Subject: Plug-in ion source head for our helium leak detectors

Hello,

We build and service helium leak detectors. When the ion source burns out, the customer should be able to swap it in minutes. We need a plug-in source head, 600 a year, for spares and new machines.

It fits our existing spectrometer block:
- four M4 screws on a 38 mm square, on a pad 55 mm square
- a 2 mm locator pin, 8.5 mm left of centre and 24 mm behind the axis, seen from the vacuum side
- a 36 mm mouth, then a 38 mm cavity, 61 mm deep in all
- a 40 x 2 mm O-ring in a 1.5 mm groove round the mouth.

Outside goes a standard octal socket, its keyway opposite the locator. The controller gives 410 V on pin 2, 460 V on 3 and 7, and 463 V on 6. Pins 8 and 4 feed two heater circuits, up to 4 A, returning on 1 and 5 at 320 V. The block is earthed.

The analyser bends the beam sideways. It wants a beam 2 mm wide and 3 mm high where the ions first reach earth potential, in line with their source within 0.1 mm. At 4 mA emission we need at least 5 x 10⁻⁵ A of helium beam per mbar.

The head works at 10⁻⁵ mbar, is baked at 150 °C and may leak no more than 10⁻¹⁰ mbar·L/s. It must survive air rushing in while hot, and 30 g knocks, since the detector is carried about. Users push the socket on with 80 N and lever it off with up to 100 N sideways at the tip. Please stay under 120 g.

Works cost should be about €160, with no more than €8,000 of tooling. We are a small vacuum instrument workshop. Our assemblers are good with jigs and gauges, but have no beam rig to align a head on.

Regards,
Service and spares

## Design

**What the block, socket and controller leave open**

The block fixes the screws, the mouth and the depth; the socket fixes the plug. I am free inside a cylinder 36 mm across and 61 mm deep. Five voltages must live in it, so I set a rule: at least 1.0 mm of vacuum between electrodes, or 0.6 mm of solid alumina.

Air pressure on the sealed area gives 0.1 N/mm² x π/4 x 42² = 140 N. The socket adds 80 N, so the head takes 220 N inwards. The electrode stack will weigh about 32 g, so a 30 g knock puts 9.5 N on it sideways.

**Holding the stack without leaning on glass**

The simplest layout hangs the electrodes on the plug's own pins. The knock would then put about 9.5 N x 36 mm = 340 N·mm into the glass seals. A tube round the stack is stiff, but 1 mm of wall adds about 26 g over strips, which takes the head to about 121 g. It also shuts out the gas to be measured.

I choose two side strips, 8 mm wide, standing in seats in the header rim and carrying a 1.52 mm plate, the carrier. Over 35.6 mm of free height, each strip sees 4.75 N x 17.8 mm = 85 N·mm. At 0.91 mm thick that is 77 MPa in the full width, against about 170 MPa yield for 304L. The 0.76 mm sheet of the extractor plate would give 110 MPa, above my limit of 0.6 of yield, or 102 MPa. Beside their notches the 0.91 mm strips exceed it too, as the check below shows. The pins carry only light parts: filaments, shield can, and the anode and repeller on their stays.

**Making ions from two filaments**

Tungsten filaments are cheap, but hot tungsten burns in an inrush of air. Yttria-coated iridium survives it, so I buy two such coils, one for each heater circuit. Their legs lie on the ends of the four long pins.

The anode is a turned cup between the filaments. A wire cage would admit more electrons, but it is hard to hold true by gauge alone. The cup has two windows 1 mm high and a 3 x 6 mm exit slit. Its 10.2 mm diameter leaves 1.0 mm to each coil, as close as my rule allows, because signal depends on electrons finding the window.

I estimate that a tenth of the emission enters and half of the ions get out through the slits. Helium gives about 0.87 ions per electron per cm and mbar at 140 eV. So 0.4 mA x 0.87 x 0.84 cm x 0.5 is about 1.5 x 10⁻⁴ A/mbar.

A repeller button below pushes ions to the slit. A spun shield can at filament return voltage turns stray electrons back.

**Lining up by fit, not by beam**

With no beam rig, adjustable electrodes are out. From the lower slit to the repeller, everything is located by pilots with 0.03 mm of play. Two ground alumina bushes dowel the extractor plate, carrier, lower slit plate and pillars. The extractor's neck fits the extractor plate, and alumina rings centre the anode on the neck and the repeller in the anode. From lower slit to anode there are five fits, so the offset is at most 5 x 0.015 = 0.075 mm at nominal sizes.

The bushes have 0.36 mm of end play, so only the alumina washers bear the clamp. Curved spring washers keep that clamp as the stack heats.

The anode also grows. About 17.9 mm of stay and cup, 200 K hotter, lengthens by 0.06 mm. The upper ring therefore has 0.1 mm of end play under the neck, and the stays are not bent.

**From 460 V to earth in two slits**

The extractor, at 410 V, draws ions through a 4 mm aperture. The earthed lower slit, 2 x 3 mm, then brings them to full energy. Tight spots are the extractor plate's ends, 1.05 mm from the strips, and its screw heads, 1.1 mm below the lower slit plate.

A second earthed plate with a 4 x 8 mm slit stops strays. The farther away it is, the better it sorts by angle, so 16 mm pillars use the depth left. The top screw heads end 59.1 mm from the flange face. Every slit is long in the direction the electrons run, which is across the analyser's bending plane.

**Eight wires through the wall**

Brazed ceramic feedthroughs would need eight metallised insulators, which the cost aim argues against. Instead, soft glass beads are fused between the header and pins of 430 steel. Glass and pin expand almost alike (10 and 11 ppm/K). The 304L header shrinks more (18 ppm/K) and keeps the glass in compression. The pins are 3/32 inch stock wire, 2.38 mm, within the octal tolerance.

On the air side each bead has a cuff 1.4 mm tall. The surface path is 0.5 + 1.4 + 0.5 = 2.4 mm, against 463 V in room air. The price is that the socket stops on the cuffs, with 9.7 mm of pin inside it.

Flange and header could be one piece, but that means milling a 49 mm square down to a 36 mm rim. A laser-cut flange welded to a turned header wastes less.

**Made 600 times a year**

Seven kinds of piece are flat or folded sheet: flange, carrier, strips, brackets, extractor plate and two slit plates. Press tools for all seven would have to cost under about €1,150 each to fit the tooling money, with nothing left for jigs. Laser cutting needs none. It asks for slots wider than the sheet is thick, and dowel holes are reamed afterwards in a jig.

Round electrodes are turned; the neck has both its pilots cut in one chucking, so that they run true. The can is spun, which needs only a mandrel and a 2 mm shoulder radius. Alumina pieces are plain fired tube, ground, with no shoulders. Filaments, screws, spring washers and the lead's alumina sleeve are bought. The screws are silver plated against galling in vacuum.

**Order of assembly**

1. Weld post, key and flange to the header, fuse in beads and pins, then lap the seal face and leak test.
2. Weld on filaments, brackets, can and coiled lead.
3. Build the extractor, then the stack on its two bushes. Set the upper slit with a blade gauge.
4. Turn the stack upside down and add rings, anode and repeller. Their stays lie within 8.2 mm of the axis, so they pass the can's 16.8 mm opening.
5. Still upside down, join header, strips and stack in a jig and weld.
6. In the same position, weld the stays to their pins, with a 0.1 mm forked shim setting the end play. Add the sleeved lead.
7. Plate the plug ends, wash, bake and test.

**Check against the brief**

- Pad, mouth and depth: met. The flange is 49 mm square on the 55 mm pad, the rim 35.95 mm in 36 mm and the depth 59.1 mm of 61 mm.
- Screws, locator and O-ring: met by 5 mm holes on 38 mm, a 2.1 mm notch for the 2 mm pin, and a flat face reaching past the ring's 44 mm.
- Swap in minutes: four screws and a socket, with nothing to align; to be timed.
- Octal plug: sizes met, with 2.38 mm pins on the 17.45 mm circle; contact grip with the socket on the cuffs is to be tested.
- Mass: met, about 95 g of 120 g.
- Beam size at earth: met by the 2 x 3 mm slit.
- Alignment within 0.1 mm: 0.075 mm from play alone. That leaves 0.025 mm for machining errors, so their tolerances must be summed before release, and it is to be tested.
- Helium signal at 4 mA: to be tested; the estimate is three times the target. Most electrons miss the windows, and some ions will fall back on the filaments. Both stay open: if the signal falls short, the windows must be taller than 1 mm, and filament wear needs a life test.
- Heater current: the filaments are bought for 3.4 A, within the 4 A; to be tested at 4 mA emission.
- Running at 10⁻⁵ mbar, leak rate, 150 °C bake, voltage hold-off and air inrush: to be tested.
- 30 g knock: my stress limit is missed, and the whole is to be tested. The strips see 77 MPa in their full width, but up to 85 / (4.85 x 0.91² / 6) = 127 MPa beside their notches, which is under yield but over my limit. The carrier's tongues must narrow from 3 to 1.5 mm and the notches to 1.65 mm, which gives 97 MPa. The welds and filaments are unproven too. A push of about 13 N on the stack could start to bend the strips at the notches, so the head must be held by its flange.
- Socket push: 220 N gives about 12 MPa in a solid header floor 2.7 mm thick, about 33 MPa in the webs between the seals and up to 39 MPa over the post's seat, where 1.5 mm is left. All are under 102 MPa, but the header's grip on the glass also strains the webs. That share is still to be worked out; the glass and the flange weld are to be tested.
- Sideways levering: about 32 MPa at the post's root; its weld, and the header floor and glass round it, are to be tested.
- €160 and €8,000: not costed. Parts, jigs and the hours for 600 heads a year must be priced before release. Laser-cut sheet, stock bar and wire, plain alumina tube and bought filaments serve them. The welded head is replaced whole, not repaired.

design.py (build123d, millimetres) builds the pieces and their assembly, and ends with product, the parts list, where each made piece names the folder of its shop programs. Its other words: joins: how the copies of a body hold; order: each copy with the way it comes from, and how far; show: about six seconds of the product at work; stands: false if it is held, hung or bolted down; mounted: what a wall, door or bench holds; part_of: the larger machine; yearly: how many are made in a year; spec: the ratings, loads, sizes and flows of such a product.

FILE: design.py
"""Plug-in ion source of a helium leak detector: an electrode stack on a glass-sealed octal header."""
from math import asin, degrees, sqrt

from build123d import *


FOIL = 0.38  # sheet of the can, its brackets and the slit plates
FIT, SLOT_PLAY = 0.03, 0.15  # play of the pilots that line up the beam, and of tabs in their slots

# Octal plug (IEC 67-I-5a)
# Pins 8 and 4 feed the filaments, 1 and 5 are their return and the can (320 V), 3 and 7 the anode (460 V),
# 6 the repeller (463 V), 2 the extractor (410 V); flange, carrier and both slit plates are earth
PIN_D, PIN_CIRCLE, PIN_STEP, PIN_OUT, PIN_CHAMFER = 2.38, 17.45, 45, 11.1, 0.3
LONG_PIN, SHORT_PIN = 35.4, 25.5
PIN_ANGLE = {n: -90 + (n - 0.5) * PIN_STEP for n in range(1, 9)}
POST_D, POST_L, POST_NOSE = 7.9, 14.2, 1
KEY_D, KEY_L, KEY_Y, KEY_START, KEY_CHAMFER = 2.3, 13.9, -3.9, 1.3, 0.4
KEY_GROOVE_D, KEY_SEAT_D = 2.38, 2.35
POST_SEAT_D, POST_SEAT_DEPTH, POST_STUB_D, POST_STUB_L = 3, 1.2, 2.95, 1
SEAL_D, SEAL_PLAY, BEAD_L = 4.4, 0.04, 2.9  # the beads are drawn as preforms; firing closes the play
STANDOFF_D, STANDOFF_L = 3.4, 1.4  # glass cuff on the air side, for 2.4 of creepage

# Flange and header
FLANGE_W, FLANGE_T, FLANGE_R, BOLT_PITCH, BOLT_HOLE = 49, 1.8, 4, 38, 5
FLANGE_BORE, FLANGE_FLAT, SPIGOT_D, SPIGOT_FLAT = 30, 13, 29.8, 12.95  # the flats turn the header to the bolt holes
LOCATOR_X, LOCATOR_W, LOCATOR_DEPTH = -8.5, 2.1, 2  # notch for the block's 2 mm locator pin
RIM_D, RIM_H, RIM_R, RECESS_D, RECESS_DEPTH = 35.95, 1.8, 0.8, 27.6, 0.9  # the rim centres the head in the block's 36 mouth
DIMPLE_D, DIMPLE_DEPTH, DIMPLE_AT = 2, 0.8, (-12, 3)
HEADER_H = FLANGE_T + RIM_H

# Shield can
CAN_D, CAN_H, CAN_R, CAN_OPENING = 23, 12.2, 2, 16.8
BRACKET_W, BRACKET_L = 3, 8
COIL_WIRE, COIL_R, COIL_PITCH, COIL_TURNS, COIL_DROP = 0.3, 0.7, 0.9, 5, 2.1

# Ioniser
ANODE_D, ANODE_H, ANODE_BORE, ANODE_ROOF = 10.2, 9.6, 8.4, 0.5
RING_D, RING_BORE, RING_H, RING_SEAT = 9, 6, 2.6, 1.2
RING_PLAY = 0.1  # between the upper ring and the neck, for the hot anode to grow into
WINDOW_H, WINDOW_Y, WINDOW_DOWN, EXIT_SLIT = 1, 3.9, 3.9, (3, 6)
FILAMENT_WIRE, FILAMENT_R, FILAMENT_TURNS, FILAMENT_L, FILAMENT_LAP, FILAMENT_Y = 0.15, 0.3, 4.5, 2.7, 1.8, 6.5
REPELLER_H, REPELLER_FOOT_D, REPELLER_FOOT_T = 3.6, 7.5, 0.8
STAY_WIRE, STAY_LAP, STAY_OVERHANG, ANODE_STAY_R, STAY_GROOVE_D = 1, 3, 0.5, 5.4, 1.2
ANODE_STAY_ANGLE, REPELLER_STAY_ANGLE = 42, -70

# Extractor
DISC_D, DISC_T, DISC_CHAMFER = 15.7, 2.3, 0.8
NECK_D, NECK_H, NECK_R = 11.5, 2.2, 1.2
DISC_BORE, APERTURE, VENT_LAND_D, VENT_GAP = 5.2, 4, 7.5, 0.5
HEX_AF, HEX_H, HEX_CHAMFER, HEX_FACE_D, HEX_PITCH = 5.5, 2.1, 0.6, 5.3, 11
HEX_COLLAR_D, SPACER_H, M2, M2_CLEAR = 3.8, 3, 2, 2.2
PLATE_T, PLATE_W, PLATE_ARM_W, PLATE_HUB_D = 0.76, 6.5, 4.4, 10
LUG_W, LUG_HOLE = 2.4, 0.8
LEAD_WIRE, LEAD_X, OVERHANG = 0.4, 13, 1
SLEEVE_D, SLEEVE_BORE, SLEEVE_L = 2.4, 0.8, 23

# Slit stack; every slit is long in y, as the electron beam runs
CARRIER_D, CARRIER_T, EAR_X = 32, 1.52, 16.5
CARRIER_WINDOW, TONGUE_W, TONGUE_L = (7, 18, 1), 3, 0.5
STRIP_W, STRIP_SEAT, STRIP_RELIEF_D, STRIP_LEAD_IN = 8, 0.9, 1.6, (1, 0.6)
STRIP_T = 0.91
TAB_W, TAB_DROP, NOTCH_W, NOTCH_DEPTH = 2.3, 1.7, 4, 1.2
LOWER_SLIT, INDEX_HOLE_D, INDEX_HOLE_Y = (2, 3), 2, 6.5
UPPER_D, UPPER_SLIT = 35.5, (4, 8)
PILLAR_D, PILLAR_L, PILLAR_PITCH, M3, M3_CLEAR = 5.5, 16, 24.4, 3, 3.2
PILLAR_VENT, PILLAR_CORE, PILLAR_THREAD, PILLAR_SOCKET = 1, 2.5, 6.5, 1
WASHER_D, WASHER_T = 7.5, 1.2
DOWEL_D, DOWEL_L, BUSH_BORE, WASHER_BORE = 4, 5.7, 2.7, 4.2  # the bushes are the stack's dowels
TOP_SCREW, M2_SCREW = (M3, 6, 5.6, 2.4), (M2, 6, 4, 1.6)  # ISO 7045: thread, length, head, head height
STACK_SCREW, STACK_PITCH, STACK_SCREW_SLOT = (2.5, 10, 5, 1.5), 0.45, 0.6  # ISO 1580
LOCK_D, LOCK_BORE, LOCK_T = 5.6, 3.1, 1  # DIN 7980
WAVE_D, WAVE_BORE, WAVE_T = 5.5, 2.8, 0.3  # DIN 137 A, pressed flat; they keep the alumina clamped when hot

# Heights above the tip of the key post
PIN_Z = POST_L - PIN_OUT
STRIP_Z = POST_L + HEADER_H - STRIP_SEAT
STAY_Z, PLATE_LEAD_Z, PLATE_KNEE_Z = 23.3, 23.5, 27
CAN_Z, COIL_Z, CARRIER_Z = 31, 31.7, 53.4
FILAMENT_Z = PIN_Z + LONG_PIN + FILAMENT_WIRE / 2
LOWER_Z = CARRIER_Z + CARRIER_T
UPPER_Z = LOWER_Z + FOIL + PILLAR_L
PLATE_Z = CARRIER_Z - WASHER_T - PLATE_T
BUSH_Z = PLATE_Z - WASHER_T
WAVE_Z = BUSH_Z - WAVE_T
HEX_Z = PLATE_Z - SPACER_H
DISC_Z = HEX_Z - DISC_T
RING_Z = DISC_Z - NECK_H - RING_PLAY - RING_H
ANODE_Z = RING_Z + RING_SEAT - ANODE_H
REPELLER_Z = ANODE_Z + RING_SEAT - RING_H
STRIP_L = LOWER_Z - STRIP_Z
NECK_STUB_L = DISC_T + SPACER_H + PLATE_T

ON_BASE, HANGING = (Align.CENTER, Align.CENTER, Align.MIN), (Align.CENTER, Align.CENTER, Align.MAX)
WIRE_BEND, SHEET_BEND = 1.5, 1.5  # centre-line radius in wire diameters and in sheet thicknesses


def polar(radius, angle, z=0):
    return Vector(radius, 0, z).rotate(Axis.Z, angle)


def pin_at(n, z=0):
    return polar(PIN_CIRCLE / 2, PIN_ANGLE[n], z)


def at_height(point, z):
    return Vector(point.X, point.Y, z)


def stay_toe(knee, pin):
    """End of a level wire from the knee that crosses the inner side of the pin."""
    to_pin = pin_at(pin, knee.Z) - knee
    way = to_pin.normalized().rotate(Axis.Z, -degrees(asin((PIN_D + STAY_WIRE) / 2 / to_pin.length)))
    return knee + way * (to_pin.dot(way) + STAY_OVERHANG)


# Centre lines of the wires
ANODE_KNEE = polar(ANODE_STAY_R, ANODE_STAY_ANGLE, STAY_Z)
ANODE_STAY = [stay_toe(ANODE_KNEE, 3), ANODE_KNEE, at_height(ANODE_KNEE, ANODE_Z + STAY_LAP)]
REPELLER_KNEE = pin_at(6, REPELLER_Z - REPELLER_FOOT_T - STAY_WIRE / 2) + polar((PIN_D + STAY_WIRE) / 2, REPELLER_STAY_ANGLE)
REPELLER_STAY = [at_height(REPELLER_KNEE, PIN_Z + SHORT_PIN - STAY_LAP), REPELLER_KNEE, Vector(0, 0, REPELLER_KNEE.Z)]
LEAD_Y = pin_at(2).Y - (PIN_D + LEAD_WIRE) / 2
PLATE_LEAD = [Vector(pin_at(2).X - OVERHANG, LEAD_Y, PLATE_LEAD_Z), Vector(LEAD_X, LEAD_Y, PLATE_KNEE_Z),
              Vector(LEAD_X, LEAD_Y, PLATE_Z + PLATE_T)]
TAIL_X = pin_at(1).X - (PIN_D + COIL_WIRE) / 2
COIL_Y = -sqrt(((CAN_D + COIL_WIRE) / 2 + COIL_R) ** 2 - (TAIL_X + COIL_R) ** 2)
COIL_TAIL = [Vector(TAIL_X, pin_at(1).Y + OVERHANG, COIL_Z - COIL_DROP), Vector(TAIL_X, -CAN_D / 2, COIL_Z - COIL_DROP),
             Vector(TAIL_X, -CAN_D / 2, COIL_Z), Vector(TAIL_X, COIL_Y, COIL_Z)]

# Centre lines (x, z) of the bent strips
BRACKET_X = (PIN_CIRCLE + PIN_D + FOIL) / 2
BRACKET = [(BRACKET_X, -BRACKET_L), (BRACKET_X, -FOIL / 2), (CAN_OPENING / 2, -FOIL / 2)]
TAB_KNEE = (CARRIER_D - FOIL) / 2
INDEX_TAB = [(CARRIER_D / 2 - NOTCH_DEPTH, FOIL / 2), (TAB_KNEE, FOIL / 2), (TAB_KNEE, FOIL - TAB_DROP)]

PILLARS = [(-PILLAR_PITCH / 2, 0), (PILLAR_PITCH / 2, 0)]
HEXES = [(0, -HEX_PITCH / 2), (0, HEX_PITCH / 2)]
STAY_GROOVES = [polar(ANODE_STAY_R + (STAY_GROOVE_D - STAY_WIRE) / 2, ANODE_STAY_ANGLE + a) for a in (0, 180)]


def ring(d, bore, length):
    with BuildPart() as piece:
        Cylinder(d / 2, length, align=ON_BASE)
        Hole(bore / 2)
    return piece.part


def round_wire(path, d):
    with BuildPart() as wire:
        with BuildSketch(Plane(path @ 0, z_dir=path % 0)):
            Circle(d / 2)
        sweep(path=path)
    return wire.part


def bent_wire(points, d):
    with BuildLine() as path:
        FilletPolyline(*points, radius=WIRE_BEND * d)
    return round_wire(path.wire(), d)


def bent_strip(points, thickness, width):
    with BuildPart() as strip:
        with BuildLine(Plane.XZ) as line:
            FilletPolyline(*points, radius=SHEET_BEND * thickness)
        path = line.wire()
        with BuildSketch(Plane(path @ 0, x_dir=(0, 1, 0), z_dir=path % 0)):
            Rectangle(width, thickness)
        sweep(path=path)
    return strip.part


def flatted(d, flat):
    with BuildSketch() as outline:
        Circle(d / 2)
        with Locations((0, flat + d / 2)):
            Rectangle(d, d, mode=Mode.SUBTRACT)
    return outline.sketch


def make_flange():
    """The lapped top face seals on a 40 x 2 O-ring that lies round the mouth of the spectrometer block"""
    with BuildPart() as flange:
        with BuildSketch():
            RectangleRounded(FLANGE_W, FLANGE_W, FLANGE_R)
            add(flatted(FLANGE_BORE, FLANGE_FLAT), mode=Mode.SUBTRACT)
            with Locations((LOCATOR_X, FLANGE_W / 2)):
                SlotOverall(2 * LOCATOR_DEPTH, LOCATOR_W, rotation=90, mode=Mode.SUBTRACT)
        extrude(amount=FLANGE_T)
        with GridLocations(BOLT_PITCH, BOLT_PITCH, 2, 2):
            Hole(BOLT_HOLE / 2)
    return flange.part


def make_header():
    with BuildPart() as header:
        extrude(flatted(SPIGOT_D, SPIGOT_FLAT), amount=FLANGE_T)
        with Locations((0, 0, FLANGE_T)):
            Cylinder(RIM_D / 2, RIM_H, align=ON_BASE)
        fillet(header.edges().sort_by(Axis.Z)[-1], RIM_R)
        with Locations((0, 0, HEADER_H)):
            Hole(RECESS_D / 2, RECESS_DEPTH)
            with Locations(DIMPLE_AT):
                Hole(DIMPLE_D / 2, RECESS_DEPTH + DIMPLE_DEPTH)
        with Locations(*[pin_at(n) for n in PIN_ANGLE]):
            Hole(SEAL_D / 2)
        Cylinder(POST_SEAT_D / 2, POST_SEAT_DEPTH, align=ON_BASE, mode=Mode.SUBTRACT)
        with Locations((0, KEY_Y)):
            Cylinder(KEY_SEAT_D / 2, POST_SEAT_DEPTH, align=ON_BASE, mode=Mode.SUBTRACT)
        with BuildSketch(Plane.XY.offset(HEADER_H)):  # seats of the side strips
            with PolarLocations(EAR_X, 2):
                Rectangle(STRIP_W, STRIP_W + SLOT_PLAY, align=(Align.MIN, Align.CENTER))
            with GridLocations(2 * EAR_X, STRIP_W + SLOT_PLAY - STRIP_RELIEF_D, 2, 2):
                Circle(STRIP_RELIEF_D / 2)
        extrude(amount=-STRIP_SEAT, mode=Mode.SUBTRACT)
    return header.part


def make_bead():
    with BuildPart() as bead:
        Cylinder((SEAL_D - SEAL_PLAY) / 2, BEAD_L, align=ON_BASE)
        Cylinder(STANDOFF_D / 2, STANDOFF_L, align=HANGING)
        Hole((PIN_D + SEAL_PLAY) / 2)
    return bead.part


def make_pin(length):
    with BuildPart() as pin:
        Cylinder(PIN_D / 2, length, align=ON_BASE)
        chamfer(pin.edges().filter_by(GeomType.CIRCLE), PIN_CHAMFER)
    return pin.part


def make_key_post():
    with BuildPart() as post:
        Cylinder(POST_D / 2, POST_L, align=ON_BASE)
        fillet(post.edges().sort_by(Axis.Z)[0], POST_NOSE)
        with Locations((0, 0, POST_L)):
            Cylinder(POST_STUB_D / 2, POST_STUB_L, align=ON_BASE)
        with Locations((0, KEY_Y)):
            Hole(KEY_GROOVE_D / 2)
    return post.part


def make_key():
    """Lies in the groove of the post; its end enters the header midway between pins 1 and 8."""
    with BuildPart() as key:
        Cylinder(KEY_D / 2, KEY_L, align=ON_BASE)
        chamfer(key.edges().filter_by(GeomType.CIRCLE), KEY_CHAMFER)
    return key.part


def make_filament():
    """Yttria-coated iridium, which emits 4 mA at 3.4 A and 0.7 V; its legs lie on the ends of two pins."""
    with BuildLine() as path:
        coil = Helix(FILAMENT_L / FILAMENT_TURNS, FILAMENT_L, FILAMENT_R, center=(0, 0, -FILAMENT_L / 2))
        for end, way in ((0, -1), (1, 1)):
            heel = Vector(0, FILAMENT_Y + pin_at(1).Y + FILAMENT_LAP / 2, way * pin_at(1).X)
            Spline(coil @ end, heel, tangents=[(coil % end) * way, (0, -1, 0)], tangent_scalars=(0.6, 0.6))
            Line(heel, heel - Vector(0, FILAMENT_LAP))
    return round_wire(path.wire(), FILAMENT_WIRE)


def make_anode():
    """Electrons enter by two narrow windows; the extractor's field reaches in by the wide slit in the roof."""
    with BuildPart() as anode:
        Cylinder(ANODE_D / 2, ANODE_H, align=ON_BASE)
        Cylinder(ANODE_BORE / 2, ANODE_H - RING_SEAT - ANODE_ROOF, align=ON_BASE, mode=Mode.SUBTRACT)
        with Locations(Plane.XY.offset(ANODE_H), -Plane.XY):
            Hole(RING_D / 2, RING_SEAT)
        with BuildSketch(Plane.XY.offset(ANODE_H - WINDOW_DOWN)):
            with GridLocations(0, 2 * WINDOW_Y + ANODE_D, 1, 2):
                Rectangle(ANODE_D, ANODE_D)
        extrude(amount=WINDOW_H / 2, both=True, mode=Mode.SUBTRACT)
        with BuildSketch():
            SlotOverall(EXIT_SLIT[1], EXIT_SLIT[0], rotation=90)
        extrude(amount=ANODE_H, mode=Mode.SUBTRACT)
        with Locations(*STAY_GROOVES):
            Cylinder(STAY_GROOVE_D / 2, STAY_LAP, align=ON_BASE, mode=Mode.SUBTRACT)
    return anode.part


def make_centring_ring():
    """One centres the anode on the neck, the other the repeller in the anode; both set their gaps."""
    return ring(RING_D - FIT, RING_BORE, RING_H)


def make_anode_stay():
    return bent_wire(ANODE_STAY, STAY_WIRE)


def make_repeller():
    with BuildPart() as repeller:
        Cylinder((RING_BORE - FIT) / 2, REPELLER_H, align=ON_BASE)
        Cylinder(REPELLER_FOOT_D / 2, REPELLER_FOOT_T, align=HANGING)
    return repeller.part


def make_repeller_stay():
    return bent_wire(REPELLER_STAY, STAY_WIRE)


def make_can():
    with BuildPart() as can:
        Cylinder(CAN_D / 2, CAN_H, align=ON_BASE)
        fillet(can.edges().sort_by(Axis.Z)[-1], CAN_R)
        offset(amount=-FOIL, openings=can.faces().sort_by(Axis.Z)[0])
        Hole(CAN_OPENING / 2)
    return can.part


def make_can_bracket():
    return bent_strip(BRACKET, FOIL, BRACKET_W)


def make_coiled_lead():
    """Bonds the can to the filament return."""
    radius = WIRE_BEND * COIL_WIRE
    knee = at_height(COIL_TAIL[2], COIL_Z - radius)
    coil = Location((TAIL_X + COIL_R, COIL_Y, COIL_Z), (0, 0, 180)) * Helix(COIL_PITCH, COIL_TURNS * COIL_PITCH, COIL_R)
    with BuildLine() as path:
        FilletPolyline(*COIL_TAIL[:2], knee, radius=radius)
        Spline(knee, coil @ 0, tangents=[(0, 0, 1), coil % 0])
        add(coil)
    return round_wire(path.wire(), COIL_WIRE)


def make_extractor_disc():
    with BuildPart() as disc:
        Cylinder(DISC_D / 2, DISC_T, align=ON_BASE)
        chamfer(disc.edges().sort_by(Axis.Z)[0], DISC_CHAMFER)
        Hole(DISC_BORE / 2)
        with Locations(*HEXES):
            Hole(M2 / 2)
    return disc.part


def make_neck():
    """Its stub is piloted in the extractor plate and its nose in the ring; the land vents the disc's tapped holes."""
    with BuildPart() as neck:
        with Locations((0, 0, -NECK_H)):
            Cylinder(NECK_D / 2, NECK_H - VENT_GAP, align=ON_BASE)
            fillet(neck.edges().sort_by(Axis.Z)[0], NECK_R)
            Cylinder(VENT_LAND_D / 2, NECK_H, align=ON_BASE)
            Cylinder((RING_BORE - FIT) / 2, RING_SEAT, align=HANGING)
        Cylinder((DISC_BORE - FIT) / 2, NECK_STUB_L, align=ON_BASE)
        Hole(APERTURE / 2)
    return neck.part


def make_hex_spacer():
    with BuildPart() as spacer:
        with BuildSketch():
            RegularPolygon(HEX_AF / 2, 6, major_radius=False)
        extrude(amount=HEX_H)
        with BuildPart(mode=Mode.INTERSECT) as turned:
            Cylinder(HEX_FACE_D / 2 + HEX_CHAMFER, HEX_H, align=ON_BASE)
            chamfer(turned.edges().filter_by(GeomType.CIRCLE), HEX_CHAMFER)
        Cylinder(HEX_COLLAR_D / 2, SPACER_H, align=ON_BASE)
        Hole(M2_CLEAR / 2)
    return spacer.part


def make_extractor_plate():
    """Hangs the extractor between the two alumina bushes; its lug takes the lead"""
    with BuildPart() as plate:
        with BuildSketch():
            SlotCenterToCenter(PILLAR_PITCH, PLATE_W)
            SlotCenterToCenter(HEX_PITCH, PLATE_ARM_W, rotation=90)
            Circle(PLATE_HUB_D / 2)
            SlotCenterPoint((LEAD_X, LEAD_Y / 2), (LEAD_X, LEAD_Y), LUG_W)
        extrude(amount=PLATE_T)
        Hole(DISC_BORE / 2)
        with Locations(*PILLARS):
            Hole(DOWEL_D / 2)
        with Locations(*HEXES):
            Hole(M2_CLEAR / 2)
        with Locations((LEAD_X, LEAD_Y)):
            Hole(LUG_HOLE / 2)
    return plate.part


def make_bush():
    """Lines up the stack and insulates its screw; it has end play, so the washers alone bear the clamp."""
    return ring(DOWEL_D - FIT, BUSH_BORE, DOWEL_L)


def make_washer():
    return ring(WASHER_D, WASHER_BORE, WASHER_T)


def make_carrier():
    with BuildPart() as carrier:
        with BuildSketch():
            Circle(CARRIER_D / 2)
            Rectangle(2 * EAR_X, STRIP_W)
            Rectangle(2 * (EAR_X + TONGUE_L), TONGUE_W)
            RectangleRounded(*CARRIER_WINDOW, mode=Mode.SUBTRACT)
            with Locations((0, -CARRIER_D / 2)):
                Rectangle(NOTCH_W, 2 * NOTCH_DEPTH, mode=Mode.SUBTRACT)
        extrude(amount=CARRIER_T)
        with Locations(*PILLARS):
            Hole(DOWEL_D / 2)
    return carrier.part


def make_side_strip():
    """Stands in a seat of the rim; the carrier's tongue rests in its notch, and its bevel leads it into the block."""
    with BuildPart() as strip:
        with BuildSketch():
            Rectangle(STRIP_W, STRIP_L, align=(Align.CENTER, Align.MIN))
        extrude(amount=STRIP_T)
        outside = strip.faces().sort_by(Axis.Z)[-1]
        chamfer(outside.edges().sort_by(Axis.Y)[-1], *STRIP_LEAD_IN, reference=outside)
        with Locations((0, STRIP_L)):
            Box(TONGUE_W + SLOT_PLAY, 2 * CARRIER_T, STRIP_T, align=ON_BASE, mode=Mode.SUBTRACT)
    return strip.part


def slit_plate(d, slit, hole):
    with BuildPart() as plate:
        with BuildSketch():
            Circle(d / 2)
            Rectangle(*slit, mode=Mode.SUBTRACT)
        extrude(amount=FOIL)
        with Locations(*PILLARS):
            Hole(hole / 2)
    return plate.part


def make_lower_plate():
    """The earthed slit, flat on the carrier; its tab marks the key side."""
    tab = bent_strip(INDEX_TAB, FOIL, TAB_W)
    with BuildPart() as plate:
        add(slit_plate(CARRIER_D, LOWER_SLIT, DOWEL_D))
        with Locations((0, INDEX_HOLE_Y)):
            Hole(INDEX_HOLE_D / 2)
        with Locations((0, -CARRIER_D / 2)):
            Box(NOTCH_W, 2 * NOTCH_DEPTH, FOIL, align=ON_BASE, mode=Mode.SUBTRACT)
        add(tab, rotation=(0, 0, -90))
    return plate.part


def make_upper_plate():
    return slit_plate(UPPER_D, UPPER_SLIT, M3_CLEAR)


def make_pillar():
    """Tapped M3 above and M2.5 below, where it sits over the bush; a cross hole vents the room between the screws."""
    with BuildPart() as pillar:
        add(ring(PILLAR_D, PILLAR_CORE, PILLAR_L))
        with Locations((0, 0, PILLAR_L)):
            Hole(M3 / 2, PILLAR_THREAD)
        Cylinder(DOWEL_D / 2, PILLAR_SOCKET, align=ON_BASE, mode=Mode.SUBTRACT)
        with BuildSketch(Plane.ZX):
            with Locations((PILLAR_L / 2, 0)):
                Circle(PILLAR_VENT / 2)
        extrude(amount=PILLAR_D, mode=Mode.SUBTRACT)
    return pillar.part


def make_plate_lead():
    return bent_wire(PLATE_LEAD, LEAD_WIRE)


def make_lead_sleeve():
    """Captive on the lead, between its knee and the extractor plate."""
    return ring(SLEEVE_D, SLEEVE_BORE, SLEEVE_L)


def make_screw(d, length, head_d, head_h):
    with BuildPart() as screw:
        Cylinder(head_d / 2, head_h, align=ON_BASE)
        fillet(screw.edges().sort_by(Axis.Z)[-1], 0.55 * head_h)
        with Locations((0, 0, -length)):
            Cylinder(d / 2, length, align=ON_BASE)
        for plane in (Plane.XZ, Plane.YZ):  # cross recess
            with BuildSketch(plane):
                Polygon((0, head_h / 4), (d / 2, head_h), (-d / 2, head_h), align=None)
            extrude(amount=d / 10, both=True, mode=Mode.SUBTRACT)
    return screw.part


def make_slotted_screw(d, length, head_d, head_h):
    with BuildPart() as screw:
        Cylinder(head_d / 2, head_h, align=ON_BASE)
        fillet(screw.edges().sort_by(Axis.Z)[-1], head_h / 2)
        Cylinder(d / 2, length, align=HANGING)
        with Locations((0, 0, head_h)):
            Box(head_d, STACK_SCREW_SLOT, STACK_SCREW_SLOT, align=HANGING, mode=Mode.SUBTRACT)
    return screw.part


def make_lock_washer():
    with BuildPart() as washer:
        add(ring(LOCK_D, LOCK_BORE, LOCK_T))
        with Locations(Location((LOCK_D / 2, 0, LOCK_T / 2), (30, 0, 0))):
            Box(LOCK_D / 2, LOCK_T / 5, 4 * LOCK_T, mode=Mode.SUBTRACT)
    return washer.part


if __name__ == "__main__":
    bead, long_pin, short_pin = make_bead(), make_pin(LONG_PIN), make_pin(SHORT_PIN)
    filament, bracket, strip = make_filament(), make_can_bracket(), make_side_strip()
    bush, washer, centring_ring, anode_stay = make_bush(), make_washer(), make_centring_ring(), make_anode_stay()
    hex_spacer, pillar, lock_washer = make_hex_spacer(), make_pillar(), make_lock_washer()
    m2_screw, stack_screw, top_screw = make_screw(*M2_SCREW), make_slotted_screw(*STACK_SCREW), make_screw(*TOP_SCREW)
    wave_washer = ring(WAVE_D, WAVE_BORE, WAVE_T)
    filament_place = Location((0, -FILAMENT_Y, FILAMENT_Z), (0, 90, 0))
    strip_place = Location((EAR_X, 0, STRIP_Z), (90, 90, 0))
    assembly = Compound(children=[
        Pos(0, 0, POST_L) * make_flange(),  # Flange-1
        Pos(0, 0, POST_L) * make_header(),  # Header-1
        make_key_post(),  # Key post-1
        Pos(0, KEY_Y, KEY_START) * make_key(),  # Key-1
        *[Pos(pin_at(n, POST_L)) * bead for n in PIN_ANGLE],  # Bead
        *[Pos(pin_at(n, PIN_Z)) * long_pin for n in (1, 4, 5, 8)],  # Long pin
        *[Pos(pin_at(n, PIN_Z)) * short_pin for n in (2, 3, 6, 7)],  # Short pin
        *[Rot(Z=a) * filament_place * filament for a in (0, 180)],  # Filament
        Pos(0, 0, ANODE_Z) * make_anode(),  # Anode-1
        *[Rot(Z=a) * anode_stay for a in (0, 180)],  # Anode stay
        *[Pos(0, 0, z) * centring_ring for z in (RING_Z, REPELLER_Z)],  # Centring ring
        Pos(0, 0, REPELLER_Z) * make_repeller(),  # Repeller-1
        make_repeller_stay(),  # Repeller stay-1
        *[Location((0, 0, CAN_Z + CAN_H - FOIL), (0, 0, PIN_ANGLE[n])) * bracket for n in (1, 5)],  # Can bracket
        Pos(0, 0, CAN_Z) * make_can(),  # Shield can-1
        make_coiled_lead(),  # Coiled lead-1
        *[Rot(Z=a) * strip_place * strip for a in (180, 0)],  # Side strip
        Pos(0, 0, CARRIER_Z) * make_carrier(),  # Carrier-1
        Pos(0, 0, PLATE_Z) * make_extractor_plate(),  # Extractor plate-1
        *[Pos(x, y, HEX_Z) * hex_spacer for x, y in HEXES],  # Hex spacer
        Pos(0, 0, DISC_Z) * make_extractor_disc(),  # Extractor disc-1
        Pos(0, 0, DISC_Z) * make_neck(),  # Neck-1
        *[Pos(x, y, PLATE_Z + PLATE_T) * m2_screw for x, y in HEXES],  # Extractor screw
        *[Pos(x, y, BUSH_Z) * bush for x, y in PILLARS],  # Large bush
        *[Pos(x, y, z) * washer for z in (PLATE_Z + PLATE_T, BUSH_Z) for x, y in PILLARS],  # Large washer
        Pos(0, 0, LOWER_Z) * make_lower_plate(),  # Lower slit plate-1
        *[Pos(x, y, LOWER_Z + FOIL) * pillar for x, y in PILLARS],  # Pillar
        *[Pos(x, y, WAVE_Z) * wave_washer for x, y in PILLARS],  # Large wave washer
        *[Location((x, y, WAVE_Z), (180, 0, 0)) * stack_screw for x, y in PILLARS],  # Stack screw
        Pos(0, 0, UPPER_Z) * make_upper_plate(),  # Upper slit plate-1
        *[Pos(x, y, UPPER_Z + FOIL) * lock_washer for x, y in PILLARS],  # Lock washer
        *[Pos(x, y, UPPER_Z + FOIL + LOCK_T) * top_screw for x, y in PILLARS],  # Top screw
        make_plate_lead(),  # Plate lead-1
        Pos(PLATE_LEAD[1]) * make_lead_sleeve(),  # Lead sleeve-1
    ])


def made(material, finish, *names):
    return {name: {"folder": name.lower().replace(" ", "_"), "material": material, "finish": finish} for name in names}


def copies(name, count=2):
    return [f"{name}-{n}" for n in range(1, count + 1)]


def put(names, way, travel):
    return {"put": names, "from": way, "travel": travel}


ABOVE, BELOW, FRONT = [0, 0, 1], [0, 0, -1], [0, -1, 0]
PIN = dict(zip((1, 4, 5, 8, 2, 3, 6, 7), copies("Long pin", 4) + copies("Short pin", 4)))
RESISTANCE_WELDS = [
    ("Filament-1", PIN[1]), ("Filament-1", PIN[8]), ("Filament-2", PIN[4]), ("Filament-2", PIN[5]),
    # made last, with the head upside down, so that anode and repeller lie home in their rings;
    # a forked shim between neck and ring sets the end play, and is drawn out over the can
    ("Anode stay-1", PIN[3]), ("Anode stay-2", PIN[7]), ("Repeller stay-1", PIN[6])]
LASER_WELDS = [
    # made before the glass is fired; the flange has a tight seam all round, on the vacuum side
    ("Header-1", "Flange-1"), ("Key post-1", "Header-1"), ("Key-1", "Key post-1"),
    ("Neck-1", "Extractor disc-1"),  # two tacks on the x axis, clear of the spacers
    ("Repeller-1", "Repeller stay-1"), ("Anode-1", "Anode stay-1"), ("Anode-1", "Anode stay-2"),
    ("Can bracket-1", PIN[1]), ("Can bracket-1", "Shield can-1"), ("Can bracket-2", PIN[5]), ("Can bracket-2", "Shield can-1"),
    ("Coiled lead-1", PIN[1]), ("Coiled lead-1", "Shield can-1"), ("Plate lead-1", PIN[2]), ("Plate lead-1", "Extractor plate-1"),
    # seams across the strips, in a jig that holds the upper plate in line with the rim
    *[(strip, end) for strip in copies("Side strip") for end in ("Header-1", "Carrier-1")]]
SILVERED = {"material": "stainless steel 316", "finish": "silver plated"}  # against galling in vacuum

product = {
    "name": "Ion source head for a helium leak detector",
    "yearly": 600,
    "part_of": "helium leak detector",
    "stands": False,
    "mounted": ["Flange-1"],
    "pieces": {
        **made("stainless steel 304L", "stainless steel", "Flange", "Key post", "Key", "Anode", "Anode stay", "Repeller", "Repeller stay",
               "Can bracket", "Side strip", "Carrier", "Extractor plate", "Hex spacer", "Lower slit plate", "Upper slit plate"),
        **made("stainless steel 304L", "polished stainless steel", "Header", "Shield can", "Extractor disc", "Neck", "Pillar"),
        # Compression seals: soft glass (10 ppm/K) on pins of chromium-iron sealing alloy (11), gripped by the header (18)
        **made("stainless steel 430", "nickel", "Long pin", "Short pin"),
        **made("soda-lime glass", "#2028b0 glass", "Bead"),
        **made("nickel alloy 200", "nickel alloy", "Coiled lead", "Plate lead"),
        **made("ceramic Al2O3", "white ceramic", "Large bush", "Large washer"),
        **made("ceramic Al2O3", "black ceramic", "Centring ring"),
        "Filament": {"bought": "yttria-coated iridium filament, 0.15 wire, 3.4 A", "material": "iridium metal", "finish": "white"},
        "Lead sleeve": {"bought": "alumina tube 2.4 x 0.8 x 23", "material": "ceramic Al2O3", "finish": "white ceramic", "grams": 0.4},
        "Top screw": {"bought": "ISO7045 M3x6", **SILVERED},
        "Extractor screw": {"bought": "ISO7045 M2x6", **SILVERED},
        "Stack screw": {"bought": "slotted pan head screw ISO 1580 M2.5x10", **SILVERED, "grams": 0.5,
                        "threads": [{"male": True, "d": STACK_SCREW[0], "pitch": STACK_PITCH, "from": [0, 0, 0], "to": [0, 0, -STACK_SCREW[1]]}]},
        "Large wave washer": {"bought": "curved spring washer DIN 137 A, 2.8 x 5.5 x 0.3",
                              "material": "stainless spring steel 301", "finish": "stainless steel", "grams": 0.04},
        "Lock washer": {"bought": "spring lock washer M3, DIN 7980, square section, 3.1 x 5.6 x 1",
                        "material": "stainless spring steel 301", "finish": "stainless steel", "grams": 0.1},
    },
    "joins": [
        # There is no adhesive: the glass is fused to pin and header at 980 C, and the header shrinks onto it
        *[[f"Bead-{n}", metal, "glue"] for n in PIN for metal in ("Header-1", PIN[n])],
        *[[a, b, "weld"] for a, b in RESISTANCE_WELDS + LASER_WELDS],
    ],
    "order": [
        {"put": ["Header-1"]},
        put(["Key post-1"], BELOW, 20),
        put(["Key-1"], BELOW, 20),
        put(["Flange-1"], BELOW, 20),
        put(copies("Bead", 8), ABOVE, 10),
        put(list(PIN.values()), ABOVE, 25),
        put(copies("Filament"), ABOVE, 10),
        put(copies("Can bracket"), ABOVE, 15),
        put(["Shield can-1"], ABOVE, 20),
        put(["Coiled lead-1"], FRONT, 20),
        {"group": "repeller", "steps": [{"put": ["Repeller-1"]}, put(["Repeller stay-1"], BELOW, 10)]},
        {"group": "anode", "steps": [{"put": ["Anode-1"]}, put(copies("Anode stay"), BELOW, 10)]},
        {"group": "extractor", "steps": [
            {"put": ["Neck-1"]},
            put(["Extractor disc-1"], ABOVE, 10),
            put(copies("Hex spacer"), ABOVE, 10),
            put(["Extractor plate-1"], ABOVE, 10),
            put(copies("Extractor screw"), ABOVE, 12)]},
        {"group": "stack", "steps": [
            {"put": ["Carrier-1"]},
            put(copies("Large washer"), BELOW, 10),
            put(["@extractor"], BELOW, 10),
            put(copies("Large bush"), BELOW, 15),
            put(["Lower slit plate-1"], ABOVE, 10),
            put(copies("Pillar"), ABOVE, 10),
            put(["Large washer-3", "Large washer-4"], BELOW, 10),
            put(copies("Large wave washer"), BELOW, 10),
            put(copies("Stack screw"), BELOW, 20),
            put(["Upper slit plate-1"], ABOVE, 10),
            put(copies("Lock washer"), ABOVE, 10),
            put(copies("Top screw"), ABOVE, 12),
            put(["Centring ring-1"], BELOW, 10),
            put(["@anode"], BELOW, 10),
            put(["Centring ring-2"], BELOW, 15),
            put(["@repeller"], BELOW, 15)]},
        put(copies("Side strip"), ABOVE, 30),
        put(["@stack"], ABOVE, 35),
        {"group": "sleeved lead", "steps": [{"put": ["Plate lead-1"]}, put(["Lead sleeve-1"], ABOVE, 30)]},
        {"put": ["@sleeved lead"], "path": [[0, 0, -2], [0, -25, 0]]},
    ],
    "show": [{"light": False, "seconds": 1}, {"light": True, "seconds": 5}],
    "spec": {
        "mates": [["Flange-1", f"holes {BOLT_PITCH}"], ["Key post-1", "octal plug"]],
        "vacuum": ["Flange-1", "Header-1", *copies("Bead", 8)], "mbar": 1e-5, "bake_c": 150,
        "watts": 3, "hot": {"Filament-1": 1480}, "size": [FLANGE_W, FLANGE_W, 75], "grams": 95,
        "loads": [{"on": "Header-1", "newtons": 220, "way": ABOVE},  # the atmosphere, and the socket being pushed on
                  {"on": "Key post-1", "newtons": 100, "way": [1, 0, 0], "at": [0, 0, 1]},  # a hand levering the socket
                  {"on": "Carrier-1", "newtons": 9.5, "way": [1, 0, 0]}],  # the stack in a 30 g knock
    },
}
